Hand-over after the visit to the online camera brand.

They want a foldable quadcopter camera drone for travellers and first-time pilots, 50,000 a year. It goes out by parcel and is returned the same way. Most of their returns today are broken blades, bent arms and packs that were forced in wrongly.

What they ask for:
- Folded, with propellers and battery on, it fits a 300 x 200 x 140 mm box insert.
- Take-off mass 500 g.
- 20 minutes of hover on a charge, and full lift of at least twice its weight.
- The picture stays level in banks up to 30° and steady through heading twitches of 25°. The view goes from level to straight down.
- On the ground, the camera clears the floor by 20 mm, whichever way it points.
- Arms open and fold by hand, with under 5 N at the end. An open arm withstands a 20 N push there.
- The battery changes without tools, cannot go in upside down, and passes UN 38.3 for parcel transport.
- The owner can change a broken blade with one small key.
- It holds its place outdoors, notices the ground and things ahead, and flies home if the link drops.
- Lights can be seen from every side at dusk.
- Dry weather, 0 to 40 °C.
- It takes a USB-C plug with a 12.35 x 6.5 mm overmould, and a microSD card 11 mm wide.

They sell at 299 dollars and want to pay no more than 120 ex works.

Our usual base applies: presses, sheet and tube work, lathes and mills, plastic, rubber and metal moulding, die casting, thermoforming, heading, springs, printing for samples, painting, board assembly, and the motor, cell and optics suppliers in the district.

# The design

## What 20 minutes asks of the rotors

My piece-by-piece estimate comes to 573 g, so I size for that and not for 500 g. Weight is 5.6 N, or 1.4 N a rotor in hover. Full lift must reach 11.2 N.

I choose 184 mm propellers. Hover then takes an estimated 66 W. Three 2,400 mAh cells hold 11.1 V x 2.4 Ah = 26.6 Wh; using 84 % of that gives 22.4 / 66 = 0.34 h, about 20 minutes. With 150 mm propellers the hover power grows by roughly 184/150, to about 81 W, and the time drops below 17 minutes.

The rotor centres stand about 311 mm apart on the diagonal. Front and rear rotors on one side are 211 mm apart, which leaves 27 mm between blade tips.

## Getting 311 mm into the box

| Choice | Alternative | Why it loses |
|---|---|---|
| Arms fold | Fixed arms | The four pods span 265 x 238 mm; the box is 300 x 200 |
| Front arms go back along the flanks, rear arms trail behind the tail | All four along the flanks | The roots overlap by 7 mm in height, so the body would grow deeper and heavier |
| Spring-loaded cams hold the arms | A latch on each arm | The owner has to lock each one, and can forget it |
| Three-axis gimbal | Fixed camera, picture turned in software | A 4:3 frame turned by 30° keeps only 43 % of its area |
| One-sided camera yoke | Two-sided fork | A second casting and bearing to align, and it blocks the way to the pitch motor's screws |

Front arms fold by 103°, rear arms by 42°. With blades folded back, the craft is about 270 x 174 x 124 mm. The long legs stay fixed: they fit the box as they are, and need no hinges.

## A hinge that thrust cannot fold

Each hinge is parallel to its rotor shaft, so thrust has no moment about it. In steady flight it is mainly the motor's reaction, 0.045 N m at peak, that tries to swing the arm.

A coil spring presses a sliding cam on a fixed one. Wire of 1 mm, 5.5 mm mean diameter and four active coils give 15 N/mm; squeezed by 3.1 mm, that is 47 N. The ramp rises 0.05 mm a degree, or 2.86 mm a radian, so the arm is pressed on its stop with 0.13 N m, almost three times the motor's reaction. Both valleys lie beyond the stops, so arms are held open and folded alike. Folding takes an estimated 0.25 N m, or 2.7 N at the end of the 91 mm front arm.

A 20 N push forward there puts 20 x 91 / 9.35 = 195 N on the tab behind the root. It bears on 1.5 x 6 mm, at 22 MPa. On the longer rear arm it is 220 N, on 2 x 7 mm.

Rear thrust of 3.3 N at 100 mm loads the pin with 330 / 17.5 = 19 N at each end. The frame holds the lower end; the front bridge or the deck holds the upper one.

## Lean and direction of the rotors

Hinges and rotors lean outward by 4°. A newton of thrust brings 13.6 N mm of reaction torque, and its sideways part adds 0.07 x 105 = 7.3 N mm if the turning directions suit. That makes 21 N mm of yaw; the opposite directions would leave 6. Diagonal rotors turn alike.

## Motors and blades

For the needed 2.8 N and some reserve, each rotor is to give 3.3 N at about 8,700 rpm and 0.045 N m, or 41 W at the shaft. A 20 x 6 mm stator at 1,100 rpm/V does this directly, on 5.2 A, without a gearbox. Two 3 x 7 x 3 mm bearings carry the 3 mm shaft. Four motors draw 21 A; the cells allow 15 x 2.4 = 36 A, the protection board and plug 30 A.

A blade weighs about 2.5 g with its centre 44 mm out, so it pulls with about 90 N at full speed. The hub ties the two opposite pulls together. Each blade swings on one shoulder screw, so it folds for packing and gives way when it strikes something.

## Keeping the picture still

The gimbal turns ±30° in yaw, ±35° in roll, and from 32° up to 92° down. Its motors give 2.5 mN m continuously and 4 at peak. A millimetre of imbalance in 55 g costs 0.54 mN m, so balance matters. The near side drum is therefore a thick casting that offsets most of the yoke and pitch motor.

Four hollow silicone dampers, estimated at 0.3 N/mm each, let the gimbal swing at about 23 Hz, a quarter of the 95 Hz at which the rotors turn in hover.

## What each piece is made of

At 50,000 a year tools pay for themselves. Carbon tubes for the arms would need moulded roots and pods glued to their ends, so cost points to arms moulded in one piece.

| Pieces | Material | Process and what it asks |
|---|---|---|
| Frame, top and belly covers, feet, gimbal plate | PC-ABS | Moulded; walls about 1.2 mm, draft, slides for side openings |
| Arms and their covers, legs, deck, bridge, hubs, blades | PA6-GF30 | Moulded; pockets keep the legs' walls even |
| Camera housing, front, hood, drum cap; nose bezels | ABS | Moulded; housing, front and cap painted |
| Yoke, yaw arm, side drum | Aluminium A380 | Die cast, 1.6° draft on the drums, painted |
| Hinge cams | Stainless steel 420 | Metal injection moulded, hardened |
| Hinge pins, pivot screws | Steel 23MnB4 | Cold headed; pivot screws with a dry nylon locking patch |
| Motor bases, bells | Aluminium 6061-T6 | Turned and milled for true bearing and shaft bores |
| Battery case, lid | PC-ABS V0 | Moulded and welded |
| Heat spreader | Aluminium 5052 | Stamped |
| Light guide, light lenses, button | PC | Moulded |
| Dampers | Silicone | Pressed in a shut mould |
| Hinge springs | Spring steel | Coiled, with closed ends |
| Boards | FR4 | Etched and assembled |

Stators, magnet rings, bearings, gimbal motors, lens, sensor, cells and standard screws are bought.

## A pack that goes in one way

The pack slides in at the tail and two side latches hold it. Ears at its upper front corners butt on the guide rails if it is upside down. The live contacts lie sunk in the pack's socket; the bare blades are on the aircraft. A protection board carries fuse and thermistor.

## Wires and boards

Three 1.1 mm phase wires and two lamp wires run inside each arm and leave at the root; in front, a free bow gives slack for the fold. Camera leads end in 2.7 mm flex tails that pass the gimbal's 3 mm hollow shafts.

The power board sits over the battery, with vents in the flanks and tail. The main board sits below, with its video module on the heat spreader. The compass is in the nose, away from the battery leads. Two nose cameras look ahead, a range sensor looks down, and the satellite board lies under the top cover.

## Building and mending

Motors go into the arms, then each hinge is closed by its pin as a unit and its cam is pressed into the frame. Legs, gimbal link, bridge, deck and upper boards follow, then main board and top cover. The camera is screwed on and its leads plugged under the main board before the belly cover closes. Propellers and battery come last. For repairs, the belly cover comes off with four screws and exposes the sockets of all leads to the main board.

## Check against the brief

The lighter build that 500 g would ask for is not in the model that follows; it waits for the brand's answer. Tests of the emergency stop and of the blade screws' hold come before the release.

- **50,000 a year:** the processes suit it; capacity is to be tested.
- **Box:** met, about 270 x 174 x 124 mm.
- **500 g:** missed. The estimate is 573 g, of which the cells are 135 g. Question to the brand: may it stay at 573 g, or must I take 73 g, a sixth, out of the 438 g that are not cells, at some cost in stiffness?
- **20 minutes:** to be tested; 20 by estimate, at 66 W.
- **Twice its weight:** to be tested; 13.2 / 5.62 = 2.35 by estimate, or about 2.15 when level, as the front rotors carry more.
- **Level and steady picture:** travel met, ±35° roll and ±30° yaw; steadiness to be tested.
- **Level to straight down:** met, 92° down.
- **20 mm under the camera:** met, about 22 mm at full roll.
- **Fold under 5 N:** to be tested; 2.7 N by estimate.
- **20 N push:** to be tested; pushed forward, the tab bears 22 MPa; pushed backward, the arm folds. Pushed up or down, a rear arm loads each end of its pin with 20 x 100 / 17.5 = 114 N; the strength of frame and deck there is still to be calculated.
- **Battery:** tool-free and not reversible, met, as the ears overlap the guide rails by 2.3 mm a side; their strength against a forced pack, and UN 38.3, to be tested.
- **Blade change:** met, with one screw and a 1.5 mm key. Thread locker would have to be renewed each time, so the pivot screws carry a dry nylon locking patch instead, with a new screw packed with each spare blade; its hold under vibration has to be tested.
- **Position, ground, obstacles, return:** sensors provided; to be tested.
- **Lights:** a red lamp faces outward at each corner; to be tested.
- **Dry, 0 to 40 °C:** to be tested; nothing is sealed.
- **USB-C and microSD:** met; the openings are 13 x 7 and 12 x 2 mm, and the sockets stand behind them at the main board's rear edge.
- **120 dollars:** not costed; pieces, assembly and the share of the tools have to be added up before release. Moulded arms, hand-folded hinges, fixed legs and four alike motors serve it.

Some weak spots remain. The centre of mass lies an estimated 9 mm ahead of the rotors' centre, so the front rotors lift about 9 % more than an even share. Blades pass the cover by only a few millimetres; this stays open until their bend in gusts and hard landings is worked out, and the cover must be lowered there if they can touch it. The one-sided yoke is less stiff than a fork, and part of its imbalance stays on the roll motor; that part has to be reckoned against the motor's 2.5 mN m, and the side drum made heavier if it is too much. The aircraft has no separate emergency stop; its only stop button is the power button, under the belly. I do not accept that one alone, as a hand would have to reach between turning blades. So the remote control stops all four motors when both sticks are pulled down and inward and held there for half a second, which a slip of one thumb cannot do. This stop needs the link, and in the air it drops the craft. That it works, and that no slip sets it off, is to be tested.

design.py (build123d, millimetres) builds the pieces and their assembly, and ends with product, the parts list, where each made piece names the folder of its shop programs. Its other words: bodies: what moves as one, the first standing still; joins: how the copies of a body hold; joints: a tree, each at 0 in the pose drawn; stops: copies that meet at the end of a range; followers: pushed along until they touch; springs: their two ends; cables: drawn only; order: each copy with the way it comes from, and how far; show: about six seconds of the product at work; limbs: a latch, tab or flap that bends as part of its piece; yearly: how many are made in a year; spec: the ratings, loads, sizes and flows of such a product; drives: what moves each axis; tools: tool points with their payload; balances: it walks, flies, swims or balances. Part 1 of 4:

FILE: design.py
"""Foldable camera quadcopter. The nose points to -y, the aircraft's left side to +x."""

import math
from functools import cache

from build123d import *


CUT, KEEP = Mode.SUBTRACT, Mode.INTERSECT
ON_FLOOR = (Align.CENTER, Align.CENTER, Align.MIN)
WALL, RIB, DRAFT = 1.2, 1.1, 0.6
SHUT_OFF = 3  # the lean of an edge along which one half of a mould shuts on the other
CORNER = 0.6  # radius of inside corners between moulded walls
GATE_POCKET = 0.6  # sinks the vestige of a gate
SMALL, LARGE = 1.7, 2.0  # thread-forming screws
PILOT = {SMALL: 1.35, LARGE: 1.6}
CLEAR = {SMALL: 2.0, LARGE: 2.4}
BOSS = {SMALL: 3.6, LARGE: 4.0}
WELL = {SMALL: 3.7, LARGE: 4.3}

# Skin of the body. Outlines are corners (x, y, radius) down the left side, from nose to tail.
CREASE_X, ROOF_T = 21, 1.3
ROOF = [  # y, height of the crease, crown between the creases, slope of the shoulder
    (-124, 108.3, 0.1, 4), (-104, 114.4, 0.6, 9), (-84, 118.1, 1.0, 13), (-64, 120.2, 1.2, 14), (-44, 121.5, 1.2, 17), (-24, 122.2, 1.2, 27),
    (-4, 122.2, 1.2, 31), (16, 121.3, 1.1, 29), (36, 119.6, 0.9, 24), (56, 117.2, 0.7, 21), (76, 114.0, 0.6, 21)]
NOSE_RIM = [(20.5, -116, 4), (31, -108, 12), (38, -97.3, 20), (41.2, -85, 30), (42, -69, 0)]
NOSE_CHEEK = [(19.5, -113, 4), (29.5, -105.5, 12), (35.5, -96, 20), (38, -85, 30), (38.8, -69, 0)]
NOSE_CHIN = [(17, -107.5, 4), (26, -101.5, 12), (31.5, -94, 20), (34.3, -84, 30), (35.5, -69, 0)]
CHIN_Z, CHEEK_Z, CHEEK_BLEND, RIM_Z, EAVE_Z = 91, 95, 6, 112, 114.1
SHOULDER = NOSE_RIM[:-1] + [(42, -71, 30), (42, -48, 3), (28, -17.5, 0)]
FLANK_X, FLANK_Z, FLOOR_Z, FLOOR_BEVEL = 31, 93, 73, 2.5
BACK = [(FLANK_X, -58, 0), (FLANK_X, 46, 4), (27.3, 56, 4), (27.3, 68.5, 3)]
TAIL_SLOPE = [(48, 118.5), (68.5, 104.6)]
OUTLET_PITCH, OUTLET_SLOTS, OUTLET_WIDTH, OUTLET_Y = 5, 7, 2, (54, 64)  # lets the power board's warm air out at the tail
DECK_Z, WAIST_END, POCKET_Y, TAIL_X, TAIL_Y = 102, 16, 25.5, 24.5, 67
SEAM = [(-125, 108.7), (-108, 110.6), (-85, 111.8), (-72, 112.9), (-60, 113.4), (-43, 113.4), (-35, 92.3), (12.5, 96.4), (WAIST_END, DECK_Z), (80, DECK_Z)]
CROSS_SEAM_Y, SEAM_WIDTH, SEAM_DEPTH = -29, 0.6, 0.2
VENT_Y, VENT_PITCH, VENT_WIDTH, VENT_Z, VENT_LEAN = -21, 6.8, 1.7, [(96.7, 106), (98.5, 106.5), (99, 107)], 13
EAR = [(26, 9, 0), (42.6, 32.6, 6), (43, 42, 4), (35, 48.6, 4), (26, 52, 0)]
EAR_CROWN = [(26, 26, 0), (30.2, 31, 2), (30.3, 38.5, 1.5), (29, 41.5, 1.5), (26, 42.5, 0)]
EAR_RIM_Z, EAR_TOP_Z = 105.4, 115
LUG = [(22.5, 15, 0), (30.2, 15, 0), (42.2, 34.5, 6), (42.4, 47.5, 6), (37, 56.5, 4), (22.5, 57, 0)]
LUG_TOP, LUG_PLATE = 81.6, 1.4
BULKHEAD = [(-52, CHIN_Z), (-44, FLOOR_Z)]
EYE_X, EYE_Z, EYE_Y, EYE_SLANT, EYE_POD, EYE_BORE, EYE_BACK = 30.7, 102.9, -110, 22, 15.6, 13, -96
NOSE_CAMERA = (8, 4.2, 12)  # diameter, front, back behind the rim
BEACON_Y, BEACON_D, BEACON_SLOPE, BEACON_FLANGE = -110.5, 3, 15, (0.8, 3.2)
BELLY_Z, BELLY_BLEND, SCALLOP = 54.4, 5, (3.2, 61)  # width and top of the scallop that each screw well makes in the flank
BELLY = [(BELLY_Z, 21, -56, 23), (58.4, 24.2, -58.5, 26), (CHIN_Z + 2, 26.6, -66, 26.6)]  # z, half width, front, back
CABLE_NOTCH = (9, 85)  # half width, floor: the gimbal's leads enter the belly here
GRILLE_PITCH, GRILLE_SLOTS, GRILLE_WIDTH, GRILLE_Z, GRILLE_PANEL = 4.6, 9, 1.5, (62, 78), (42, 23.5, 3.5, 0.15)

# Fastenings inside the body
COVER_WELLS = [(27.5, -84, 108.5), (26.2, 21.6, DECK_Z)]  # x, y, top
BRIDGE_POSTS = [(21.8, -76.5), (21.8, -61)]
DECK_POSTS = [(24.3, -41.2), (24.2, 64.9)]
BELLY_SCREWS = [(20.3, -45), (20.3, 8)]
MAIN_SCREWS = [(20.3, -18)]
POWER_SCREWS = [(19, 13), (19, 49.5)]
SPREADER_SCREWS = [(-15, -14), (15, -14), (0, -35.5)]
PLUG_SCREWS = [(10.5, -35)]
COMPASS_SCREW, COMPASS_PEG = (0, -102), (0, -107)
GIMBAL_DAMPERS = [(10, -101.5), (9, -60.5)]
SATELLITE_DAMPERS = [(12.5, -51.5), (12.5, -28.5)]
HARNESS_SLOT, NOSE_SLOT, FLOOR_WINDOWS = (13, 23.5, -41.5, -33.5), (-4.5, 4.5, -57.5, -53.5), [(-27, -8), (-4, 14), (30, 44), (48, 61)]  # each lead's plug passes its slot
DAMPER_HOLE, DAMPER_BODY, DAMPER_HEIGHT, DAMPER_HEAD, DAMPER_WALL = 5, 9, 5, (6.2, 1.0), 0.5  # 0.3 N/mm each: the gimbal swings at 23 Hz, a quarter of the rotors' speed in a hover

# Arms. Each hinge leans outward by CANT, and its motor with it.
CANT = 4
ARMS = {
    "front": dict(at=(35, -69, 93.7), heading=-23.3, length=91, skirt=0, fold=(0, 103)),
    "rear": dict(at=(33.5, 39.5, 83.8), heading=41.7, length=100, skirt=-1, fold=(0, 42)),
}
ROOT_R, ROOT_H, ROOT_ROOF, ROOT_FLAT, ARM_WALL = 7.6, 17, 1.5, 11, 1.1
ROOT_HALF, NECK_HALF, NECK_FILLET, RIDGE, RIDGE_HALF, GABLE = 7.8, 5.4, 7, (19.5, 16.5), 1.3, 33
RIDGE_START, RIDGE_END, RAMP_END = 16, 27, 17  # from the hinge; before the motor; before the motor
POD_R, POD_TOP, POD_BOTTOM, POD_FLOOR = 13.5, 10.6, -1, 1.3
SEAT_CORNER = 0.4  # lies inside the chamfer of the motor's base
PAD_R, POCKET_R, TAB_R, TAB_WIDTH = 6.2, 10.5, 10.1, 3  # a tab behind each root stops the arm when it is open
BUMPER = (4, 2.2)  # length, and height over the arm's lower edge: the stop of a stowed arm
BUMPERS = {"front": (14.5, 2.4), "rear": (14, 2.8)}  # distance from the hinge, depth
TAB_RELIEF = {"front": 0.04, "rear": 0}  # allows for the hinge's lean against the upright stop
SCOOP_Z, SCOOP_HALF = 6, 4.9  # where the wires leave the root
STRIP_SCREWS, STRIP_WELL = (32, 26), 1.7  # from the hinge; before the motor
FOOT_SCREW, FOOT_SCREW_HEAD, FOOT_RIB_Y, FOOT_RIB_H = (3.4, 10.1), 3.2, 5.9, 5
FOOT_LEAN, FOOT_LENGTH, FOOT_OUT, FOOT_TOP, FOOT_TIP, FOOT_FLANGE = 9, 35.5, 8.9, (8.6, 12), (7.8, 10.6), 1.2
LAMP_FRAME, LAMP_WINDOW, LAMP_Z, LAMP_FACE, LAMP_CURVE = (11.4, 7.4), (8.2, 4.2), 4.3, 4.8, 30
LIGHT_BOARD, LENS_FLANGE = (9, 6, 0.8), 1.2

# Hinge unit
RELIEF_D, RELIEF_DEPTH = 2.4, 0.8  # clears the run-out under the shoulder of an M2 screw
CAM_D, CAM_BORE, CAM_JOURNAL, CAM_FACE, CAM_SEAT, CAM_VALLEY = 7, 3.2, 7.3, 1.5, 2.2, -30  # CAM_VALLEY: the heading of a valley on the left side
CAM_LOBES, SLIDER_LOBES, LOBE_H, LOBE_FLAT = {"front": 3, "rear": 6}, 3, 1.55, 2  # one crest lies between open and stowed, and no valley
STEEP, GENTLE, STEEP_RUN = 0.05, 0.02, 12  # rise of the ramps in mm a degree; degrees from open to the end of a front cam's steep one
CAM_TANG, CAM_SHOULDER, CAM_FOOT, CAM_PRESS, CAM_KEY, SLIDER_H, HOUSING_D = (9, 4.6), -0.3, -2.3, 0.04, (8.8, 1.6), 2.65, 9.3
PIN_D, PIN_HEAD, PIN_THREAD, SHIM = 3, (5, 1.65), 3.5, (7, 3.2, 0.5)
SPRING_WIRE, SPRING_D, SPRING_COILS, SPRING_FREE = 1.0, 6.5, 4, 12.2  # 47 N on the steep ramp press an open arm on its stop with 0.13 N m; 0.25 N m folds it
SPRING_Z = CAM_SEAT + LOBE_H + SLIDER_H
SPRING_FITTED = ROOT_H - ROOT_ROOF - SPRING_Z
LUG_UNDER = ROOT_H + SHIM[2]

# Long legs: place and screws; then the side outline, down the outside and up the inside, to the tip of the tongue
LEG_WIDTH, LEG_WALL, LEG_RIB, LEG_POCKET = 8.6, 1.1, 1.1, 9.9
LEG_FLANGE, LEG_SPIGOT, LEG_PLAY, LEG_SEAT = (4.6, 3.3), 1.2, 0.2, 2.8  # a flange with two screws, each through a spigot of the frame
LEGS = {
    "front": dict(at=(0, -66.5), heading=0, top=CHIN_Z, screw=21.8, spread=5.5,
                  outer=[(56.2, CHIN_Z), (56.8, 77.5), (62.8, 69.3), (81.2, 0)], inner=[(74.8, 0), (56.2, 68), (49.8, 77.8), (49, 87.2)], tongue=16.6),
    "rear": dict(at=(33.5, 50.4), heading=30, top=FLOOR_Z, screw=-3.5, spread=7,
                 outer=[(5.4, FLOOR_Z), (5.7, 65), (12, 56.5), (35, 0)], inner=[(28, 0), (4.6, 55), (-2.4, 60.5), (-4.8, 69.2)], tongue=-14),
}

# Rotor motor, from the top of the pod
BELL_D, BELL_Z, BELL_TOP, BELL_BORE, BELL_CEILING, BELL_TABLE, BELL_BEVEL = 25, 0.3, 10.3, 23.44, 8.6, 12.4, 0.7
BELL_TABLE_D, BELL_RIM_D, BELL_BAR, BELL_SPOKE, BELL_HUB_D, BELL_CORNER = 19.6, 21.8, 5, 1.8, 8, 1.4
BASE_D, BASE_Z, BASE_TOP, BASE_TUBE, BASE_STEP, BASE_PCD, BASE_WIRE_HOLE = 23.2, -3, -0.6, 8.6, 9.6, 16, 4.5
STATOR_D, STATOR_Z, STATOR_H, SLOTS, POLES, MAGNET_GAP, MAGNET_T, MAGNET_SPACE, YOKE_T = 20, 1.2, 6, 12, 14, 0.2, 0.7, 1.4, 0.8
SHAFT_D, SHAFT_Z, SHAFT_PRESS, BEARING, UPPER_BEARING_Z, INNER_RING_D = 3, (-4.8, 13.2), 0.02, (3, 7, 3), 4.6, 4.3
THRUST_SHIM, CLIP, LEAD_SLEEVE = 0.3, (2.3, 6, 0.6), (BASE_WIRE_HOLE - 0.05, 3.8, BASE_TOP - BASE_Z)

# Propeller
PIVOT_R, HUB_WIDTH, HUB_H, HUB_WINDOW, BLADE_Z, EYE_R, EYE_T, BLADE_PLAY = 7.8, 7.8, 7.2, (5.2, 3.7), 16, 3.6, 2.6, 0.07
PIVOT_D, PIVOT_HEAD, PIVOT_SINK, PIVOT_THREAD = 2.8, (5.6, 1.1), 0.7, 2.8
PIVOT_PILOT, PIVOT_RELIEF, PIVOT_RELIEF_D, PIVOT_PLAY = 1.0, 0.45, 2.1, 0.02  # the shoulder is seated in the bell and fits the hub, which ties the two blades' pulls together
CAMBER = 0.035
AEROFOIL = [(0.04, 0.7), (0.15, 0.93), (0.3, 1), (0.6, 0.86), (0.85, 0.68), (0.94, 0.52), (1, 0)]  # behind the round nose: share of the chord, share of the thickness over the trailing edge's
CONING = 0.6  # the tips rise instead of drooping, so that a blade which hangs in its play clears arm and cover
BLADE = [  # radius, leading edge, trailing edge, pitch angle, thickness, and trailing edge: the thinnest that filled nylon fills
    (12.4, 3.3, -3.3, 0, 2.4, 1.7), (14.5, 3.8, -5.8, 14, 2.0, 1.1), (17.5, 4.7, -8.8, 21, 1.7, 0.8), (22, 6.0, -11.8, 24, 1.5, 0.8), (29, 7.5, -14.6, 24, 1.4, 0.8),
    (38, 8.3, -16.2, 21, 1.3, 0.8), (49, 8.1, -14.9, 17.5, 1.2, 0.8), (61, 7.4, -12.3, 15, 1.1, 0.7), (73, 6.3, -9.6, 13, 1.1, 0.5),
    (82, 5.2, -7.3, 11, 1.1, 0.5), (87.5, 4.3, -6.0, 10, 1.1, 0.5), (90.5, 3.2, -4.9, 10, 1.1, 0.5), (92, 1.2, -2.9, 10, 1.1, 0.6)]
# Arm, side, hand (1: anticlockwise from above), heading of the hub as it stands.
# Each rotor's outward lean adds to its reaction torque: 21 N mm of yaw for each newton of thrust.
# The front propellers have the hands that make diagonal rotors turn alike, which keeps roll out of the yaw
ROTORS = [("front", 1, -1, -21), ("front", -1, 1, -84), ("rear", 1, 1, -2), ("rear", -1, -1, 20)]

# Gimbal and camera
YAW_Y, PITCH_Y, LENS_Z = -82, -92.5, 51.8
YAW_RANGE, ROLL_RANGE, PITCH_RANGE = 30, 35, (-32, 92)  # each ends at a hard stop, which the controller finds at power-up
YAW_PEG, YAW_NOTCH_Z, ROLL_LUG, PITCH_PEG = (12.4, 2.4), 90.4, (8.7, 11.2), (2.4, 2.2)  # radius and diameter; floor; heights over the roll axis; width and length
YAW_DRUM_D, YAW_DRUM_Z, YAW_HOLE, LINK_WALL, DIE_DRAFT = 26.6, (79.7, 92), 30, 1.4, 1.6
POST_WIDTH, POST_TOP, ROLL_SEAT_Y, YOKE_HALF = 12.4, (-73.3, -69.4), -71.1, 6.4
POD_MOTOR_D, POD_MOTOR_H, POD_MOTOR_PCD, POD_MOTOR_BORE, POD_MOTOR_THREAD = 16, 6.5, 8, 3, 1.6  # gimbal motor
CAMERA = (44.6, 31.2, 4)  # width, height, corner
CAMERA_FRONT, CAMERA_BACK, CAMERA_HEEL, CAMERA_BLEND, CAMERA_WALL, CAMERA_LIP = -12.8, 14.2, 14, 3.8, 1.2, 0.9  # from the pitch axis
COLLAR_D, COLLAR_X, COLLAR_BLEND, DRUM_D, DRUM_X, DRUM_CAP_D, DRUM_BEVEL = 22.6, 26.3, 0.7, 23.4, (26.8, 35.3), 19.6, 1.0
BARREL_D, BARREL_Y, HOOD_D, HOOD_MOUTH, HOOD_THROAT, HOOD_DEPTH = 27.6, -20, 25, 15.6, 7, 3.8
BARREL_ROOT = 0.4  # rounds the barrel into the front plate
YOKE_CABLE_X, CABLE_HOLE_D = -32.2, 3.5
BUSH, LONG_BUSH = (CABLE_HOLE_D - 0.05, POD_MOTOR_BORE, 2), 3  # one lines each hole that a cable takes through the two castings
DRUM_END = 4.4  # the near drum's thick end balances yoke and pitch motor about the roll axis
CAMERA_MEET = -4.5  # where the front's bosses meet the housing's wells
CAMERA_SCREW, SENSOR_SCREW, SENSOR_Y, DRIVER_HOLE, LENS_HOLE = (14, 9), 12.5, 2, 13, 16

# Battery
PACK_HALF, PACK_Y, PACK_Z, PACK_WALL, LID_T, CELL = 18.5, (-30, 69), (74.8, 100.4), 0.9, 1.1, (34, 86, 7.4)
LATCH_X, LATCH_Y, LATCH_T, LATCH_Z, BARB_Y, BARB, CATCH_X = 20.1, (43, 77), 1.9, (PACK_Z[0] + 0.4, PACK_Z[1] - LID_T), 63, 1.0, 22.1
LATCH_PAD = (69.5, 70)  # front edge and foot: the finger pads reach below the stowed arms
PACK_KEY = (2.4, 8, 1.2)  # ears at the pack's upper front corners: upside down, they butt on the guide rails
RAIL_X, GUIDE_END, GUIDE_TOP, LEAD_IN = 11, 27, 80, 30
CATCH_PLAY, HOLD_DOWN_X, HOLD_DOWN_Y, HOLD_DOWN_PLAY = 0.4, 15.5, (-24, 50), 0.3
PLUG, PLUG_Z, PLUG_BLADES, BLADE_REACH, SOCKET_Y = (14, 9, 7), 84, (-4.5, 0, 4.5), 6.5, (1.3, 7.3)  # the blades are the aircraft's; the pack's live contacts lie behind its wall

# Boards: half width, front, back, underside, thickness
POWER_BOARD = (22, -17, 53, 105.6, 0.8)
MAIN_BOARD = (22.6, -49, 24.4, 64.2, 0.8)
SATELLITE_BOARD = (16.5, -55.5, -24.5, DECK_Z + WALL + DAMPER_HEIGHT, 1.2)
COMPASS_BOARD = (8, -113.6, -93, 107.6, 0.8)  # in the nose, 65 mm from the battery's leads
MAIN_NOTCH = (19, -41.5, -22)  # the leads come down past the main board's sides
VIDEO_MODULE, VIDEO_Y, THERMAL_PAD, SPREADER_T = (22, 22, 3), -21, 1.1, 0.5  # the 1.5 mm pad is drawn as it is squeezed
SPREADER_Z = MAIN_BOARD[3] - VIDEO_MODULE[2] - THERMAL_PAD - SPREADER_T
BUTTON_AT, BUTTON_D, BUTTON_GAP, SWITCH_TRAVEL, RANGER_AT = (0, 14), 7, 0.3, 0.3, (-11, 4)
RANGER_WINDOW = 10  # the opening in the belly clears the range sensor's two cones
PHASE_PADS = {"front": [(13.2, y) for y in (-7, -2.8, 1.4)], "rear": [(13.2, y) for y in (31, 35.2, 39.4)]}  # on the power board's left side
LAMP_PADS = {"front": [(19.8, y) for y in (-14.6, -12.2)], "rear": [(19.8, y) for y in (22.6, 25)]}
BATTERY_PAD, LINK_AT, LIGHT_PAD_X = (3, -13.5), (12, -13.4), 3
# All sockets for leads to the main board are on its underside, and are plugged before the belly cover goes on
SIDE_SOCKETS = {"link": (15.2, -35.6), "satellite": (-15.2, -35.6), "left eye": (15.2, -25.6), "right eye": (-15.2, -25.6)}
FRONT_SOCKETS = {"compass": (11.6, -45.4), "pitch": (3.2, -46), "roll": (-2.4, -46), "yaw": (-8, -46), "camera": (-13.6, -46)}
AERIAL_SOCKET = (6, -37.5)
SATELLITE_SOCKET, COMPASS_SOCKET = (0, -27.9), (0, -96.4)
USB_PORT, CARD_PORT = (-9.5, 1.6, 13, 7), (6.5, 1, 12, 2)  # x, height over the board, width, height: for a USB Type-C plug's overmould of 12.35 x 6.5, and a microSD card


def sin(degrees):
    return math.sin(math.radians(degrees))


def cos(degrees):
    return math.cos(math.radians(degrees))


def tan(degrees):
    return math.tan(math.radians(degrees))


def polar(radius, degrees):
    return radius * cos(degrees), radius * sin(degrees)


def pairs(spots):
    """Each spot and its twin on the right side."""
    return [(side * x, *rest) for x, *rest in spots for side in (1, -1)]


def closed(half):
    """The whole outline, from its left half."""
    return half + [(-x, *rest) for x, *rest in reversed(half)]


def oblong(x0, x1, y0, y1, radius=0):
    return [(x1, y0, radius), (x1, y1, radius), (x0, y1, radius), (x0, y0, radius)]


def outline(corners, z=0, inset=0):
    """A level wire anticlockwise through corners (x, y, radius), moved inward by inset."""
    points, turns = [Vector(c[0], c[1], z) for c in corners], []
    for k, corner in enumerate(corners):
        into, out = (points[k] - points[k - 1]).normalized(), (points[(k + 1) % len(points)] - points[k]).normalized()
        bend = math.atan2(into.cross(out).Z, into.dot(out))
        inward = Vector(0, 0, 1).cross(into + out).normalized()
        tip = points[k] + inward * (inset / math.cos(bend / 2))
        radius = max(corner[2] - math.copysign(1, bend) * inset, 0.3) if len(corner) > 2 and corner[2] else 0
        reach = radius * abs(math.tan(bend / 2))
        turns.append((tip - into * reach, tip + inward * math.copysign(radius / math.cos(bend / 2) - radius, bend), tip + out * reach))
    edges = []
    for turn, following in zip(turns, turns[1:] + turns[:1]):
        if (turn[2] - turn[0]).length > 1e-6:
            edges.append(Edge.make_three_point_arc(*turn))
        edges.append(Edge.make_line(turn[2], following[0]))
    return Wire(edges)


def ruled(*wires):
    """A solid through outlines of like corners, with flat sides wherever they can be flat."""
    faces = [Face(wires[0]), Face(wires[-1])]
    for lower, upper in zip(wires, wires[1:]):
        for a, b in zip(lower.edges(), upper.edges()):
            flat = a.geom_type == b.geom_type == GeomType.LINE and (a % 0).cross(b % 0).length < 1e-9
            faces.append(Face(Wire.make_polygon([a @ 0, a @ 1, b @ 1, b @ 0])) if flat else Face.make_surface_from_curves(a, b))
    return Solid(Shell(faces))


def drafted(corners, root, tip, inset=0, draft=DRAFT):
    """An upright prism, of full size at height root and narrowing toward height tip."""
    if not draft:
        return Solid.extrude(Face(outline(corners, root, inset)), (0, 0, tip - root))
    return ruled(outline(corners, root, inset), outline(corners, tip, inset + abs(tip - root) * tan(draft)))


def across(corners, x0=-70, x1=70, inset=0):
    """A side view (y, z, radius) drawn across from x0 to x1."""
    return Solid.extrude(Plane.YZ.offset(x0) * Face(outline(corners, 0, inset)), (x1 - x0, 0, 0))


def along(corners, y0=-70, y1=70, inset=0):
    """A front view (x, z, radius) drawn along from y0 to y1."""
    return Solid.extrude(Plane.XZ.offset(-y0) * Face(outline(corners, 0, inset)), (0, y1 - y0, 0))


def block(x0, x1, y0, y1, z0, z1):
    return Pos(min(x0, x1), min(y0, y1), min(z0, z1)) * Solid.make_box(abs(x1 - x0), abs(y1 - y0), abs(z1 - z0))


def pins(spots, d, tip, root, draft=DRAFT):
    """Upright round bosses or core pins: d across at height tip, growing toward height root."""
    length, way = abs(tip - root), math.copysign(1, root - tip)
    places = [Plane((spot[0], spot[1], tip), x_dir=(1, 0, 0), z_dir=(0, 0, way)) for spot in spots]
    return [Solid.make_cone(d / 2, d / 2 + length * tan(draft), length, at) if draft else Solid.make_cylinder(d / 2, length, at) for at in places]


def holes(spots, d, z0, z1):
    return pins(spots, d, z0, z1, 0)


def pilots(spots, screw, mouth, floor):
    """Cored holes for thread-forming screws."""
    return pins(spots, PILOT[screw] - abs(mouth - floor) * tan(DRAFT), floor, mouth)


def twins(*solids):
    """The solids and their mirror images on the right side."""
    return [*solids, *(solid.mirror(Plane.YZ) for solid in solids)]


def rounded(solid, end, radius=CORNER):
    """The solid with the rim of its lowest (0) or highest (-1) face rounded; cut from a piece, it leaves round inside corners."""
    return solid.fillet(radius, solid.faces().sort_by(Axis.Z)[end].edges())


def posts(spots, d, tip, floor, radius=CORNER):
    """Upright round bosses, d across at height tip, that blend into the wall at height floor."""
    root, sunk = d / 2 + abs(tip - floor) * tan(DRAFT), floor + math.copysign(0.3, floor - tip)
    post = turned([(0, tip), (d / 2, tip), (root, floor, radius), (root + radius + 0.05, floor), (root + radius + 0.05, sunk), (0, sunk)])
    return [Pos(x, y) * post for x, y, *_ in spots]


def turned(profile):
    """The solid that a profile of (radius, height) sweeps about z."""
    return Solid.revolve(Plane.XZ * Face(outline(profile)), 360, Axis.Z)


CENTRE = [(0, 0)]


def hinge_place(arm, side=1):
    """The open arm's own frame: origin under its root, x toward the motor, z along the hinge."""
    (x, y, z), heading = ARMS[arm]["at"], ARMS[arm]["heading"]
    return Pos(side * x, y, z) * Rot(0, side * CANT, 0) * Rot(0, 0, heading if side > 0 else 180 - heading)


def cam_place(arm, side=1):
    """A fixed cam's frame: z along the hinge, x across the body."""
    x, y, z = ARMS[arm]["at"]
    return Pos(side * x, y, z) * Rot(0, side * CANT, 0)


def leg_place(leg, side=1):
    (x, y), heading = LEGS[leg]["at"], LEGS[leg]["heading"]
    return Pos(side * x, y) * Rot(0, 0, heading if side > 0 else 180 - heading)


def spot(place, *point):
    return tuple((place * Pos(*point)).position)


# Body shells


@cache
def roof(drop=0):
    """All that lies under the crowned back and its two sloping shoulders."""
    reach, bottom, sections = 52, 85, []
    for y, crease, crown, slope in ROOF:
        z, low = crease - drop, crease - drop - (reach - CREASE_X) * tan(slope)
        sides = [(-CREASE_X, y, z), (-reach, y, low), (-reach, y, bottom), (reach, y, bottom), (reach, y, low), (CREASE_X, y, z)]
        sections.append(Wire([Edge.make_three_point_arc(sides[-1], (0, y, z + crown), sides[0]), *map(Edge.make_line, sides, sides[1:])]))
    return Solid.make_loft(sections)


def roof_z(x, y):
    return max(corner.Z for corner in (roof() & block(x - 0.01, x + 0.01, y - 0.01, y + 0.01, 90, 130)).vertices())


def under_seam(lift=0, seam=SEAM):
    """All that lies below the seam between top cover and frame."""
    return across([(seam[0][0], 40), (seam[-1][0], 40)] + [(y, z + lift) for y, z in reversed(seam)])


NOSE_SEAM = SEAM[:6] + [(SEAM[5][0] + 1.5, EAVE_Z), (0, EAVE_Z)]


def tail_slope(inset=0):
    (y0, z0), (y1, z1) = TAIL_SLOPE
    return across([(2 * y0 - y1, 2 * z0 - z1), (2 * y1 - y0, 2 * z1 - z0), (2 * y1 - y0, 2 * z0 - z1)], inset=-inset)


def ear(inset=0):
    """The fairing over a rear hinge."""
    lean, shift = (EAR_RIM_Z - DECK_Z) * tan(2), inset * 0.55
    ends = lambda corners: [(x - 2 * inset if r == 0 else x, y, r) for x, y, r in corners]
    return ruled(outline(ends(EAR), DECK_Z - inset, inset), outline(ends(EAR), EAR_RIM_Z - shift, inset + lean), outline(ends(EAR_CROWN), EAR_TOP_Z - 1.4 * inset, inset * 0.4))


def cover_room(wall):
    """The hollow of the top cover behind its cross rib."""
    with BuildPart() as room:
        add(drafted(closed(BACK), FLANK_Z - 3, 126, wall + 0.15))
        add(roof(ROOF_T), mode=KEEP)
        add(tail_slope(wall), mode=CUT)
        sides = [face for face in room.faces() if abs(face.normal_at().Z) < 0.05]
        fillet([edge for face in sides for edge in face.edges() if edge.bounding_box().min.Z > DECK_Z], CORNER)
        add(twins(ear(wall)))
    return room.part


def nose_room():
    """The hollow of the top cover before its cross rib and under its eaves."""
    with BuildPart() as room:
        add(drafted(closed(SHOULDER), RIM_Z - 5, 126, WALL))
        add([drafted(closed(BACK), 126, FLANK_Z, 0.1), block(-50, 50, SEAM[5][0] - 0.5, 0, 90, 130)], mode=CUT)
        add(roof(ROOF_T), mode=KEEP)
        fillet([edge for edge in room.edges() if edge.bounding_box().min.Z > EAVE_Z and edge.bounding_box().min.Y > BACK[0][1] - 1 and abs(edge.center().X) < FLANK_X + 0.5], CORNER)
    return room.part


def vents(x0=FLANK_X - 2.5, x1=FLANK_X + 2):
    slots = []
    for k, (z0, z1) in enumerate(VENT_Z):
        y, lean = VENT_Y + k * VENT_PITCH, (z1 - z0) * tan(VENT_LEAN)
        slots.append(across([(y - VENT_WIDTH / 2, z0), (y + VENT_WIDTH / 2, z0), (y + lean + VENT_WIDTH / 2, z1), (y + lean - VENT_WIDTH / 2, z1)], x0, x1))
    return twins(*slots)


def outlet_slots():
    middles = [(k - OUTLET_SLOTS // 2) * OUTLET_PITCH for k in range(OUTLET_SLOTS)]
    return [drafted(oblong(x - OUTLET_WIDTH / 2, x + OUTLET_WIDTH / 2, *OUTLET_Y, 0.8), TAIL_SLOPE[0][1], TAIL_SLOPE[1][1]) for x in middles]


def make_top_cover():
    back, shoulder = drafted(closed(BACK), FLANK_Z - 2, 126), drafted(closed(SHOULDER), RIM_Z - 4, 126, -0.05)
    with BuildPart() as cover:
        add(shoulder.cut(under_seam(seam=NOSE_SEAM)))
        add(back.cut(under_seam()))
        add(roof(), mode=KEEP)
        add(tail_slope(), mode=CUT)
        add(twins(ear()))
        add(cover_room(WALL), mode=CUT)
        add(nose_room(), mode=CUT)
        for x, y, top in COVER_WELLS:  # screw bosses
            foot = top + WALL * (top == DECK_Z)
            add([pin & roof(WALL / 2) for pin in pins(pairs([(x, y)]), BOSS[LARGE], foot, 125)])
            add(pilots(pairs([(x, y)]), LARGE, foot, min(foot + 9, roof_z(x + 1, y) - 1.2)), mode=CUT)
        add(vents() + outlet_slots(), mode=CUT)
        add(block(-CREASE_X + 0.5, CREASE_X - 0.5, CROSS_SEAM_Y, CROSS_SEAM_Y + SEAM_WIDTH, 115, 130).cut(roof(SEAM_DEPTH)), mode=CUT)
        add(holes([(0, BEACON_Y)], BEACON_D + 0.1, 105, 120), mode=CUT)
    return cover.part


def nose(inset=0):
    """The bowl of the nose, open toward the waist."""
    grown = lambda corners: closed(corners[:-1] + [(corners[-1][0], corners[-1][1] + inset, 0)])
    flare = [tuple(r + (r - c) * 0.3 for r, c in zip(rim, cheek)) for rim, cheek in zip(NOSE_RIM, NOSE_CHEEK)]
    cheek = CHEEK_Z + inset * 0.35
    bowl = ruled(outline(grown(NOSE_CHIN), CHIN_Z + inset, inset * 0.45), outline(grown(NOSE_CHEEK), cheek, inset), outline(grown(flare), RIM_Z + 0.3 * (RIM_Z - CHEEK_Z), inset))
    return bowl.fillet(CHEEK_BLEND - inset, bowl.edges().filter_by_position(Axis.Z, cheek - 0.1, cheek + 0.1).sort_by(Axis.Y)[:-1])


def waist_end(z):
    """Where the flank steps in to the tail."""
    return WAIST_END - (z - FLOOR_Z) * tan(SHUT_OFF)


def waist(inset=0):
    """The tub between the hinges, with the bulkhead that drops from chin to floor."""
    flank = lambda z: FLANK_X + (z - FLANK_Z) * tan(DRAFT)
    end = lambda z: waist_end(DECK_Z) - inset if inset else waist_end(z)
    plan = lambda x, z, way: outline(oblong(-x + way, x - way, -76, end(z)), z)
    bevel_z = FLOOR_Z + FLOOR_BEVEL
    tub = ruled(plan(flank(FLOOR_Z) - FLOOR_BEVEL, FLOOR_Z + inset, inset * 0.4), plan(flank(bevel_z), bevel_z + inset * 0.4, inset), plan(flank(118), 118, inset))
    (y0, z0), (y1, z1) = BULKHEAD
    return tub.cut(across([(-90, 50), (y1 + (y1 - y0), 50), (y1 + (y1 - y0), z1 - (z0 - z1)), (y0, z0, CORNER), (-90, z0)], inset=-inset)).solid()


def waist_hollow():
    """With round corners where the bulkhead meets floor and flanks."""
    hollow = waist(WALL)
    bulkhead = max((face for face in hollow.faces() if face.normal_at().Y < -0.5 and face.normal_at().Z < -0.2), key=lambda face: face.area)
    return hollow.fillet(CORNER, bulkhead.edges().sort_by(Axis.Z)[:-1])


def bay_hollow():
    """With round corners where the tail's walls meet the floor."""
    hollow = drafted(closed(BAY), DECK_Z + 2, FLOOR_Z + WALL, WALL - 0.1)
    return hollow.fillet(CORNER, hollow.faces().sort_by(Axis.Z)[0].edges().filter_by_position(Axis.Y, POCKET_Y + 5, TAIL_Y))


TAIL = [(FLANK_X - 0.4, WAIST_END - 3.5, 0), (FLANK_X - 0.4, POCKET_Y, 1.5), (TAIL_X, POCKET_Y, 1.5), (TAIL_X, TAIL_Y, 0)]
BAY = [(FLANK_X - 0.7, WAIST_END - 7, 0), (FLANK_X - 0.7, POCKET_Y - 0.3, 1.6), (TAIL_X - 0.2, POCKET_Y - 0.3, 0.4), (TAIL_X - 0.2, TAIL_Y + 5, 0)]


def arm_pocket(grow=0):
    """The room that a front arm's root swings in; grown by a wall, the room that its walls take inside the frame."""
    (x, y, z), heading, fold = ARMS["front"]["at"], ARMS["front"]["heading"], ARMS["front"]["fold"][1]
    floor, lean, grow = (FLOOR_Z, -DRAFT, grow + 0.55) if grow >= WALL else (z - 0.9 - grow, DRAFT, grow)
    edge = ROOT_R + 0.9
    mouths = [Pos(x, y) * Rot(0, 0, heading + turn) * drafted(oblong(0, 34, near, far), floor, 120, -grow, -lean) for turn, near, far in ((0, -edge, 5), (fold, -5, edge - 0.3))]
    return pins([(x, y)], 2 * (POCKET_R + grow), floor, 120, lean)[0].fuse(*mouths)


def eye_place(side=1):
    """z runs back along the lens axis from the middle of the rim; x points outward."""
    return Plane((side * EYE_X, EYE_Y, EYE_Z), x_dir=(side, 0, 0), z_dir=(0, 1, 0)).location


def before_eye(back=0):
    return Pos(0, 0, back) * Rot(0, -EYE_SLANT, 0) * block(-20, 20, -20, 20, -20, 0)


def fold_stops(arm):
    """The blocks that a left arm's side meets when it is stowed, and the tab behind its root when it is open."""
    (x, y, z), heading, fold, length, edge = (ARMS[arm][k] for k in ("at", "heading", "fold", "length", "skirt"))
    (width, height), (s, depth), floor = BUMPER, BUMPERS[arm], LUG_TOP - 0.5 if arm == "rear" else z - 1.4
    flank = lambda s: ROOT_HALF - (ROOT_HALF - NECK_HALF) * (s + ROOT_R) / (length + ROOT_R)
    plan = [(s - width / 2, 0), (s + width / 2, 0), (s + width / 2, depth), (s - width / 2, depth)]
    corners = [spot(hinge_place(arm) * Rot(0, 0, fold[1]), at, flank(at) + back, edge) for at, back in plan]
    face, back = -TAB_WIDTH / 2 - TAB_RELIEF[arm], 4 if arm == "front" else 3
    buttress = [(ROOT_R + (1 if arm == "front" else 0.5), face), (POCKET_R - 1.1, face - back), (POCKET_R - 0.8, face - back), (POCKET_R + 0.9, face)]
    return [drafted([corner[:2] for corner in corners], floor, corners[0][2] + height), Pos(x, y) * Rot(0, 0, heading + 180) * drafted(buttress, floor, z + SCOOP_Z + 0.5)]


def cam_tang(top, bottom, inset=0):
    """The fixed cam's key. Its ends taper more than the hinge leans, so that its socket draws upright."""
    def section(z):
        half_length, half_width = CAM_TANG[0] / 2 - (CAM_SHOULDER - z) * tan(CANT + 1), CAM_TANG[1] / 2 - (CAM_SHOULDER - z) * tan(DRAFT)
        return outline(oblong(-half_length, half_length, -half_width, half_width, 0.8), z, inset)
    return ruled(section(bottom), section(top))


def cam_socket(arm):
    return cam_place(arm) * cam_tang(0.5, CAM_FOOT - (1.2 if arm == "front" else 0.1), CAM_PRESS / 2)


def hinge_seat(arm):
    """The pad under a left arm's root, and its stops."""
    x, y, z = ARMS[arm]["at"]
    plate = LUG_TOP - LUG_PLATE / 2 if arm == "rear" else CHIN_Z + WALL / 2
    return [pins([(x, y)], 2 * PAD_R, z + 1, plate)[0].cut(hinge_place(arm) * block(-20, 20, -20, 20, CAM_SHOULDER, 9)), *fold_stops(arm)]


def leg_screws(leg):
    return [spot(leg_place(leg), LEGS[leg]["screw"], side * LEGS[leg]["spread"], 0)[:2] for side in (1, -1)]


def battery_bay():
    """The left half of the bay's fittings: rail and side guide with their lead-ins, ribs, latch catch, and the braced wall that stops the pack."""
    floor, side, flank, end = FLOOR_Z + WALL, PACK_HALF + 0.1, FLANK_X - 1.3, PACK_Y[0] + 0.15
    rib = lambda corners, top: drafted(corners, top, floor - 0.5, draft=-DRAFT)
    rail = across([(end - 0.5, floor - 0.5), (TAIL_Y - 0.4, floor - 0.5), (TAIL_Y - 2.6, PACK_Z[0]), (end - 0.5, PACK_Z[0])], RAIL_X, RAIL_X + WALL)
    wall = TAIL_X - 0.9
    mouth = GUIDE_END + (wall - side) / tan(LEAD_IN)
    guide = rib([(side + RIB, end - 0.5), (side + RIB, GUIDE_END - 0.3), (wall, mouth - RIB / sin(LEAD_IN)), (wall, mouth), (side, GUIDE_END), (side, end - 0.5)], GUIDE_TOP)
    ribs = [rib(oblong(side + 0.5, flank, at - RIB / 2, at + RIB / 2), GUIDE_TOP - 0.5) for at in (-14, 2)]
    catch = rib(oblong(CATCH_X, TAIL_X - 0.6, BARB_Y + CATCH_PLAY, BARB_Y + CATCH_PLAY + 2.1), LATCH_Z[1])
    post = PLUG_SCREWS[0][0]
    brace = rib(oblong(post - RIB / 2, post + RIB / 2, BULKHEAD[0][0], end - 0.5), PLUG_Z - 1.5) & waist(WALL / 2)
    return [rail, guide, *ribs, catch, brace, rib(oblong(PLUG[0] / 2 + 1, flank, end - WALL, end), PLUG_Z - 1)]


def lug_hollow(inset=WALL):
    return drafted([(TAIL_X - 0.8, POCKET_Y - 0.4, 2), (FLANK_X - 1.6, POCKET_Y - 0.4), (FLANK_X - 1.6, 13.7, 2)] + LUG[2:5] + [(TAIL_X - 0.8, LUG[5][1], 2)], FLOOR_Z - 1, LUG_TOP - LUG_PLATE * inset / WALL, inset)


BRIDGE_Z = spot(hinge_place("front"), 0, 0, LUG_UNDER)[2] + 0.7
BRIDGE_KNEE = spot(hinge_place("front"), 0, 0, LUG_UNDER)[0] - 0.7 / tan(CANT)
DECK_KNEE = spot(hinge_place("rear"), 0, 0, LUG_UNDER)[0] - (DECK_Z - spot(hinge_place("rear"), 0, 0, LUG_UNDER)[2]) / tan(CANT)


def make_middle_frame():
    x, y, z = ARMS["front"]["at"]
    floor, chin = FLOOR_Z + WALL, CHIN_Z + WALL
    pod = eye_place() * pins(CENTRE, EYE_POD, -5, 24, 1)[0].cut(before_eye())
    with BuildPart() as frame:
        add([nose(), waist(), drafted(closed(TAIL), FLOOR_Z, DECK_Z + 1)])
        add(twins(pod, drafted(LUG, FLOOR_Z, LUG_TOP, draft=1)))
        add(twins(rounded(arm_pocket().solid(), 0)), mode=CUT)
        fillet([edge for edge in frame.edges().filter_by_position(Axis.Z, LUG_TOP - 0.01, LUG_TOP + 0.01) if abs(abs(edge.center().X) - TAIL_X) < 0.2], CORNER)  # the rear lugs' roots
        add(pins(pairs([(x, y)]), 2 * ROOT_R + 1.4, CHIN_Z, z - 0.9, 8))
        add(nose(WALL).fuse(waist_hollow()).cut(*twins(arm_pocket(WALL))), mode=CUT)
        add([bay_hollow(), *twins(rounded(lug_hollow(), -1))], mode=CUT)
        add(under_seam(), mode=KEEP)
        # The pocket walls stop under the bridge, and are notched for the arm wires
        add(twins(drafted(oblong(15, 37.5, y - 9.5, y + 10.3), 120, BRIDGE_Z - 1.2), drafted(oblong(20, 29, y - 4.5, y + 3.5, 1), 120, z + SCOOP_Z)), mode=CUT)
        add(twins(eye_place() * pins(CENTRE, EYE_BORE, EYE_BACK - EYE_Y, -8)[0]), mode=CUT)
        # Posts, wells and bosses
        (_, _, nose_top), (wx, wy, _) = COVER_WELLS
        add(posts(pairs([COVER_WELLS[0]]), WELL[LARGE] + 2.3, nose_top, chin) + twins(drafted(oblong(wx - 4.3, FLANK_X - 1, wy - 3.7, POCKET_Y - 0.6, 1), floor - 0.5, DECK_Z, draft=DRAFT * 0.9)))
        add(pins(pairs(BRIDGE_POSTS), BOSS[SMALL], BRIDGE_Z, chin - 0.5) + pins(pairs(DECK_POSTS), BOSS[SMALL], DECK_Z, FLOOR_Z))
        for px, py in BRIDGE_POSTS:  # webs tie these posts to the pocket wall
            toward = Pos(x, y) * Rot(0, 0, math.degrees(math.atan2(py - y, px - x)))
            add(twins(toward * drafted(oblong(POCKET_R + 0.5, math.dist((x, y), (px, py)) - 0.9, -1, 1), chin - 0.5, BRIDGE_Z - 1.5)))
        add(pins(pairs(PLUG_SCREWS), BOSS[SMALL], PLUG_Z - 1, floor - 0.5) + posts([COMPASS_SCREW], BOSS[SMALL], COMPASS_BOARD[3], chin))
        add([pins([COMPASS_PEG], 2.6, COMPASS_BOARD[3], chin - 0.5)[0] & nose(WALL / 2), *pins([COMPASS_PEG], CLEAR[SMALL] - 0.1, sum(COMPASS_BOARD[3:]), COMPASS_BOARD[3] - 0.5)])
        add(posts(pairs(BELLY_SCREWS[1:] + MAIN_SCREWS), BOSS[SMALL], sum(MAIN_BOARD[3:]), FLOOR_Z))
        add([pin.cut(waist(WALL / 2)) for pin in pins(pairs(BELLY_SCREWS[:1]), BOSS[SMALL], sum(MAIN_BOARD[3:]), CHIN_Z - 5)])
        add(pins(pairs(leg_screws("front")), BOSS[LARGE] + 0.5, CHIN_Z + 6.3, chin - 0.5) + pins(pairs(leg_screws("rear")), BOSS[LARGE] + 0.4, FLOOR_Z, LUG_TOP - 0.5))
        for leg, size in LEGS.items():
            add(pins(pairs(leg_screws(leg)), BOSS[LARGE], size["top"] - LEG_SPIGOT, size["top"] + 0.5))
        front, rear = LEGS["front"], LEGS["rear"]  # a web ties each leg's two bosses together and to their neighbours
        add(twins(drafted(oblong(front["screw"] - 1, front["screw"] + 1, BRIDGE_POSTS[0][1], BRIDGE_POSTS[1][1]), chin - 0.5, CHIN_Z + 5.8),
                  leg_place("rear") * drafted(oblong(rear["screw"] - RIB / 2, rear["screw"] + RIB / 2, -rear["spread"] - 8.6, rear["spread"]), FLOOR_Z + 0.4, LUG_TOP - 0.6, draft=-DRAFT)))
        add(twins(*battery_bay()))
        for arm in ARMS:
            add(twins(*hinge_seat(arm)))
            add(twins(cam_socket(arm)), mode=CUT)
        cuts = holes([(0, YAW_Y)], YAW_HOLE, CHIN_Z - 1, chin + 1) + holes(pairs(GIMBAL_DAMPERS), DAMPER_HOLE, CHIN_Z - 1, chin + 1)
        cuts += [drafted(oblong(*NOSE_SLOT, 1.5), CHIN_Z - 1, chin + 1, draft=0), *twins(drafted(oblong(*HARNESS_SLOT, 2), FLOOR_Z - 1, floor + 1, draft=0))]
        cuts += [drafted(oblong(-9.5, 9.5, *span, 3), FLOOR_Z - 1, floor + 1, draft=0) for span in FLOOR_WINDOWS]
        cuts += twins(*(drafted(oblong(13.4, 17.2, *span, 1.5), FLOOR_Z - 1, floor + 1, draft=0) for span in FLOOR_WINDOWS[:2]))
        for wx, wy, top in COVER_WELLS:
            cuts += pins(pairs([(wx, wy)]), WELL[LARGE], top - WALL, FLOOR_Z - 1) + holes(pairs([(wx, wy)]), CLEAR[LARGE], top - 2, top + 1)
        for spots, top in ((BRIDGE_POSTS, BRIDGE_Z), (DECK_POSTS, DECK_Z), (PLUG_SCREWS, PLUG_Z - 1)):
            cuts += pilots(pairs(spots), SMALL, top, top - 5.8)
        cuts += pilots(pairs(BELLY_SCREWS + MAIN_SCREWS), SMALL, sum(MAIN_BOARD[3:]), FLOOR_Z - 1)
        cuts += pilots([COMPASS_SCREW], SMALL, COMPASS_BOARD[3], COMPASS_BOARD[3] - 5.8)
        for leg, size in LEGS.items():
            cuts += pilots(pairs(leg_screws(leg)), LARGE, size["top"] - LEG_SPIGOT, size["top"] + 5)
        add(cuts, mode=CUT)
    return frame.part


def belly(inset=0):
    levels = [(z + inset * (1, 0.4, 1)[k], half, front, back, inset * (0.4, 1, 1)[k]) for k, (z, half, front, back) in enumerate(BELLY)]
    tub, chine = ruled(*(outline(oblong(-half, half, front, back, 3), z, way) for z, half, front, back, way in levels)), levels[1][0]
    return tub if inset else tub.fillet(BELLY_BLEND, tub.edges().filter_by_position(Axis.Z, chine - 0.1, chine + 0.1))


def scallops(grow=0):
    width, top = SCALLOP
    half, foot = width / 2, width / 2 + (top - BELLY_Z + 3) * tan(2)
    return twins(*(across([(y - foot, BELLY_Z - 3), (y + foot, BELLY_Z - 3), (y + half, top, half - 0.1), (y - half, top, half - 0.1)], x, 30, -grow) for x, y in BELLY_SCREWS))


def over_belly():
    """The frame's underside, which the belly cover's rim follows."""
    return across([(-80, CHIN_Z), (*BULKHEAD[0], CORNER), BULKHEAD[1], (40, FLOOR_Z), (40, 110), (-80, 110)])


def grille_plane():
    """x across, y up the belly's front face, z out of it."""
    (z0, _, y0, _), (z1, _, y1, _) = BELLY[1:]
    middle = sum(GRILLE_Z) / 2 + 0.8
    return Plane((0, y0 + (y1 - y0) * (middle - z0) / (z1 - z0), middle), x_dir=(1, 0, 0), z_dir=(0, z0 - z1, y1 - y0))


def grille_slots():
    middles = [(k - GRILLE_SLOTS // 2) * GRILLE_PITCH for k in range(GRILLE_SLOTS)]
    return [along(oblong(x - GRILLE_WIDTH / 2, x + GRILLE_WIDTH / 2, *GRILLE_Z, 0.6), -70, BELLY[1][2] + 1.5) for x in middles]


def rim_notches():
    """For the flanges of the front legs, and for the gimbal's leads."""
    leg, (half, floor) = LEGS["front"], CABLE_NOTCH
    legs = twins(drafted(oblong(leg["tongue"] - 0.6, 40, -80, leg["at"][1] + leg["spread"] + LEG_FLANGE[1] + 0.4), leg["inner"][-1][1] - 2.4, 100, draft=-SHUT_OFF))
    return legs + [drafted(oblong(-half, half, -80, BELLY[1][2]), floor, 100, draft=-SHUT_OFF)]


def ports(y0=BELLY[1][3] - 2.5, y1=BELLY[1][3] + 3):
    top = sum(MAIN_BOARD[3:])
    return [along(oblong(x - w / 2, x + w / 2, top + z - h / 2, top + z + h / 2, 0.8), y0, y1) for x, z, w, h in (USB_PORT, CARD_PORT)]

def make_belly_cover():
    floor, seat = BELLY_Z + WALL, MAIN_BOARD[3]
    with BuildPart() as cover:
        add(belly())
        add(twins(drafted(oblong(16.5, 20, -41, -32, 1), BELLY_Z + 0.5, BELLY_Z - 1.8, draft=8)))  # skids
        add([rounded(belly(WALL), 0), over_belly()], mode=CUT)
        add(rim_notches(), mode=CUT)
        with BuildSketch(grille_plane()):
            RectangleRounded(*GRILLE_PANEL[:3])
        extrude(amount=-GRILLE_PANEL[3], mode=CUT)
        with BuildSketch(grille_plane()):
            RectangleRounded(*GRILLE_PANEL[:3])
            offset(amount=-SEAM_WIDTH, mode=CUT)
        extrude(amount=-GRILLE_PANEL[3] - SEAM_DEPTH, mode=CUT)
        add(grille_slots(), mode=CUT)
        # Wells, bosses, button guide and openings
        add([pin & belly(WALL / 2) for pin in pins(pairs(BELLY_SCREWS), WELL[SMALL] + 2.1, seat, BELLY_Z) + scallops(1)])
        add(posts(SPREADER_SCREWS, BOSS[SMALL], SPREADER_Z, floor) + posts([BUTTON_AT], BUTTON_D + 2.4, BUTTON_SEAT, floor))
        cuts = pins(pairs(BELLY_SCREWS), WELL[SMALL], seat - WALL, BELLY_Z - 3) + holes(pairs(BELLY_SCREWS), CLEAR[SMALL], seat - 2, seat + 1)
        cuts += pilots(SPREADER_SCREWS, SMALL, SPREADER_Z, BELLY_Z + 1.1) + holes([BUTTON_AT], BUTTON_D + 0.4, BELLY_Z - 1, floor + 2)
        cuts += holes([RANGER_AT], RANGER_WINDOW, BELLY_Z - 1, floor + 1) + ports() + scallops()
        cuts += [drafted(oblong(x - 0.8, x + 0.8, -30, -12, 0.7), BELLY_Z - 1, floor + 1) for x in range(-12, 13, 4)]
        add(cuts, mode=CUT)
    return cover.part


def under_chevron(knee, z):
    """All below a face that is level inside the knees and falls outside them, square to the hinges."""
    low = z - (60 - knee) * tan(CANT)
    return along([(-60, 80), (60, 80), (60, low), (knee, z), (-knee, z), (-60, low)], -100, 100)


def chevron(knee, z):
    return under_chevron(knee, z + WALL).cut(under_chevron(knee, z))


def pin_hole(arm):
    return holes(pairs([spot(hinge_place(arm), 0, 0, LUG_UNDER + WALL / 2)]), PIN_HEAD[0] + 0.12, 90, 125)


def make_deck():
    """Roof of the battery bay: upper lugs of the rear hinges, and seats of two boards."""
    x, y, _ = spot(hinge_place("rear"), 0, 0, LUG_UNDER)
    top = DECK_Z + WALL
    plan = [(16.5, -55.5, 3), (28.8, -41, 2), (28.8, 26.2), (DECK_KNEE, 26.2), (DECK_KNEE, 58), (25.8, 60), (25.8, 66.9, 1.2)]
    lugs = [(28.8, 26.2), (x + 4.3, y - 3.5, 4), (x + 4.3, y + 2.5, 3), (DECK_KNEE, y + 11)]
    with BuildPart() as deck:
        add(drafted(closed(plan), DECK_Z, top, draft=0))
        add(chevron(DECK_KNEE, DECK_Z) & drafted(closed(lugs), DECK_Z - 2, top + 1, draft=0))
        add(pins(pairs(POWER_SCREWS), BOSS[SMALL], POWER_BOARD[3], top - 0.5))
        add([block(-22, 22, at - RIB / 2, at + RIB / 2, top - 0.5, top + 1.4) for at in (-4.9, POWER_SCREWS[0][1], POWER_SCREWS[1][1])])
        (y0, y1), rib = HOLD_DOWN_Y, lambda y0, y1, half, z: outline(oblong(HOLD_DOWN_X - half, HOLD_DOWN_X + half, y0, y1), z)
        add(twins(ruled(rib(y0 + 0.3, y1 - 5, RIB / 2, PACK_Z[1] + HOLD_DOWN_PLAY), rib(y0, y1, RIB / 2 + 0.04, DECK_Z + 0.2))))  # hold the battery down; ramps lead it in
        cuts = pin_hole("rear") + pilots(pairs(POWER_SCREWS), SMALL, POWER_BOARD[3], DECK_Z - 0.1) + holes(pairs(DECK_POSTS), CLEAR[SMALL], DECK_Z - 1, top + 1)
        cuts += holes(pairs(COVER_WELLS[1:]), CLEAR[LARGE], DECK_Z - 1, top + 1) + holes(pairs(SATELLITE_DAMPERS), DAMPER_HOLE, DECK_Z - 1, top + 1)
        windows = [oblong(23, 30, y - 7, y + 4.5, 1.5), oblong(19.5, 26.5, -31, -17, 2), oblong(2, 14, -22, -9, 3), oblong(2, 14, -3, 27, 3), oblong(22.5, 26.5, -12, 9, 1.5), oblong(2, 14, 33, 45, 3), oblong(2, 18, 52, 63, 3)]
        add(cuts + [drafted(oblong(-15, 15, -47.6, -34, 2), DECK_Z - 2, top + 2, draft=0)] + twins(*(drafted(window, DECK_Z - 2, top + 2, draft=0) for window in windows)), mode=CUT)
    return deck.part


def make_front_bridge():
    """Ties the upper ends of the two front hinge pins together."""
    x, y, _ = spot(hinge_place("front"), 0, 0, LUG_UNDER)
    plan = [(25, y - 10, 2), (x + 4.3, y - 3, 3), (x + 4.3, y + 3, 3), (25, y + 10.4, 2)]
    with BuildPart() as bridge:
        add(chevron(BRIDGE_KNEE, BRIDGE_Z))
        add(drafted(closed(plan), BRIDGE_Z - 2, BRIDGE_Z + 3, draft=0), mode=KEEP)
        add([block(-18, 18, at - RIB / 2, at + RIB / 2, BRIDGE_Z + 0.5, BRIDGE_Z + WALL + 2) for at in (y - 7.5, y + 7.5)])
        add(pin_hole("front") + holes(pairs(BRIDGE_POSTS), CLEAR[SMALL], BRIDGE_Z - 1, BRIDGE_Z + 3), mode=CUT)
        add(drafted(oblong(-14, 14, y - 4.5, y + 4.5, 3), BRIDGE_Z - 1, BRIDGE_Z + 3, draft=0), mode=CUT)
    return bridge.part


def make_nose_bezel():
    """A dish about z, cut aslant to lie flush in the nose corner, with a sleeve for the camera behind it."""
    (d, front, _), r = NOSE_CAMERA, EYE_BORE / 2 - 0.03
    with BuildPart() as bezel:
        add(turned([(r - 0.9, -3.5), (r + 0.14, -3.5), (r + 0.04, front + 0.6), (d / 2 + 1.2, front + 0.6), (d / 2 + 1.15, front + 5), (d / 2 + 0.09, front + 5), (d / 2 + 0.02, front - 0.6), (r - 1.1, front - 1.4, 1)]))
        add(before_eye(0.15), mode=CUT)
    return bezel.part


def make_nose_camera():
    d, front, back = NOSE_CAMERA
    with BuildPart() as camera:
        add(turned([(0, front + 0.9), (1.9, front + 0.9), (2.1, front + 0.3), (2.9, front + 0.3), (3.1, front - 0.5), (d / 2, front - 0.5), (d / 2, front + 5), (0, front + 5)]))
        with Locations((0, 0, front + 5)):
            Box(d, d, back - front - 5, align=ON_FLOOR)
    return camera.part


def make_nose_glass():
    front = NOSE_CAMERA[1]
    with BuildPart() as glass:
        add(turned([(0, front - 0.1), (1.1, front + 0.05), (1.8, front + 0.5), (1.8, front + 0.9), (0, front + 0.9)]))
    return glass.part


def make_light_guide():
    """Carries the status lamp through the nose of the top cover; z = 0 is the middle of its face."""
    with BuildPart() as guide:
        add(pins(CENTRE, BEACON_D, 1, -1.5, 0) + pins(CENTRE, BEACON_D + 2 * BEACON_FLANGE[0], -BEACON_FLANGE[1], -0.3, 0))
        add([Rot(BEACON_SLOPE, 0, 0) * block(-5, 5, -5, 5, 0, 3), (Rot(BEACON_SLOPE, 0, 0) * block(-5, 5, -5, 5, -ROOF_T - 0.06, 3)).cut(*holes(CENTRE, BEACON_D, -5, 5))], mode=CUT)
    return guide.part


# Arms, feet and legs

POD_SEAT = POD_TOP + BASE_Z
MOTOR_SCREWS = [polar(BASE_PCD / 2, a) for a in (0, 120, 240)]


def underside(arm):
    """The arm's lower edge, as (along, height)."""
    return [(-20, ARMS[arm]["skirt"]), (ROOT_R + 1.5, ARMS[arm]["skirt"]), (ARMS[arm]["length"] - POD_R - 1, POD_BOTTOM), (ARMS[arm]["length"] + 25, POD_BOTTOM)]


def under_arm(arm, lift=0):
    edge = underside(arm) if ARMS[arm]["skirt"] != POD_BOTTOM else underside(arm)[::3]
    return along([(edge[0][0], -30), (edge[-1][0], -30)] + [(s, z + lift) for s, z in reversed(edge)])


def arm_plan(arm, inset):
    length = ARMS[arm]["length"]
    with BuildSketch() as plan:
        add(Face(outline([(-ROOT_R, -ROOT_HALF, ROOT_R - 0.1), (length, -NECK_HALF), (length, NECK_HALF), (-ROOT_R, ROOT_HALF, ROOT_R - 0.1)], 0, inset)))
        with Locations((length, 0)):
            Circle(POD_R - inset)
        fillet(plan.vertices().filter_by_position(Axis.X, length - POD_R, length - 5), NECK_FILLET + inset)
    return plan.face()


@cache
def arm_body(arm, wall=0):
    """Root, gabled beam and pod as one solid; with a wall, the hollow in it."""
    length, part = ARMS[arm]["length"], wall / ARM_WALL
    start, end = RIDGE_START, length - RIDGE_END
    root, drop = ROOT_H - ROOT_ROOF * part, wall * 1.2
    top = [(-20, root), (ROOT_FLAT + wall / 2, root), (start + wall / 4, RIDGE[0] - drop), (end - wall / 3, RIDGE[1] - drop)]
    if wall:
        top += [(length - RAMP_END - wall / 3, POD_TOP - drop), (length - POD_R - 1.2, POD_TOP - drop), (length - POD_R - 0.4, POD_SEAT - POD_FLOOR * part), (length + 20, POD_SEAT - POD_FLOOR * part)]
    else:
        top += [(length - RAMP_END, POD_TOP), (length + 20, POD_TOP)]
    fall = (RIDGE[0] - RIDGE[1]) / (end - start)
    eave = lambda s: Pos(s, 0, RIDGE[0] - drop - fall * (s - start)) * (Plane.YZ * outline([(RIDGE_HALF, 0), (11, -(11 - RIDGE_HALF) * tan(GABLE)), (11, 5), (RIDGE_HALF, 5)]))
    gable = ruled(eave(ROOT_FLAT - 2.5 - 4 * part), eave(length - RAMP_END - 2))
    with BuildPart() as body:
        extrude(Pos(0, 0, POD_BOTTOM - 1) * arm_plan(arm, wall), 25, taper=DRAFT)
        add(along([(-20, -9), (length + 20, -9), *reversed(top)]), mode=KEEP)
        add([gable, gable.mirror(Plane.XZ)], mode=CUT)
    return body.part


def arm_hollow(arm):
    """The hollow, with round corners where the beam's and the pod's side walls meet their roof."""
    hollow = arm_body(arm, ARM_WALL).solid()
    sides = [face for face in hollow.faces() if abs(face.normal_at().Z) < 0.05]
    rim = [edge for face in sides for edge in face.edges() if edge.bounding_box().min.Z > 0]
    return hollow.fillet(ARM_WALL / 2, [edge for edge in rim if edge.length > ARMS[arm]["length"] / 2])


def strip_screws(arm):
    """Places along the arm, and heights of its lower edge there."""
    _, (s0, z0), (s1, z1), _ = underside(arm)
    return [(s, z0 + (z1 - z0) * (s - s0) / (s1 - s0)) for s in (STRIP_SCREWS[0], ARMS[arm]["length"] - STRIP_SCREWS[1])]
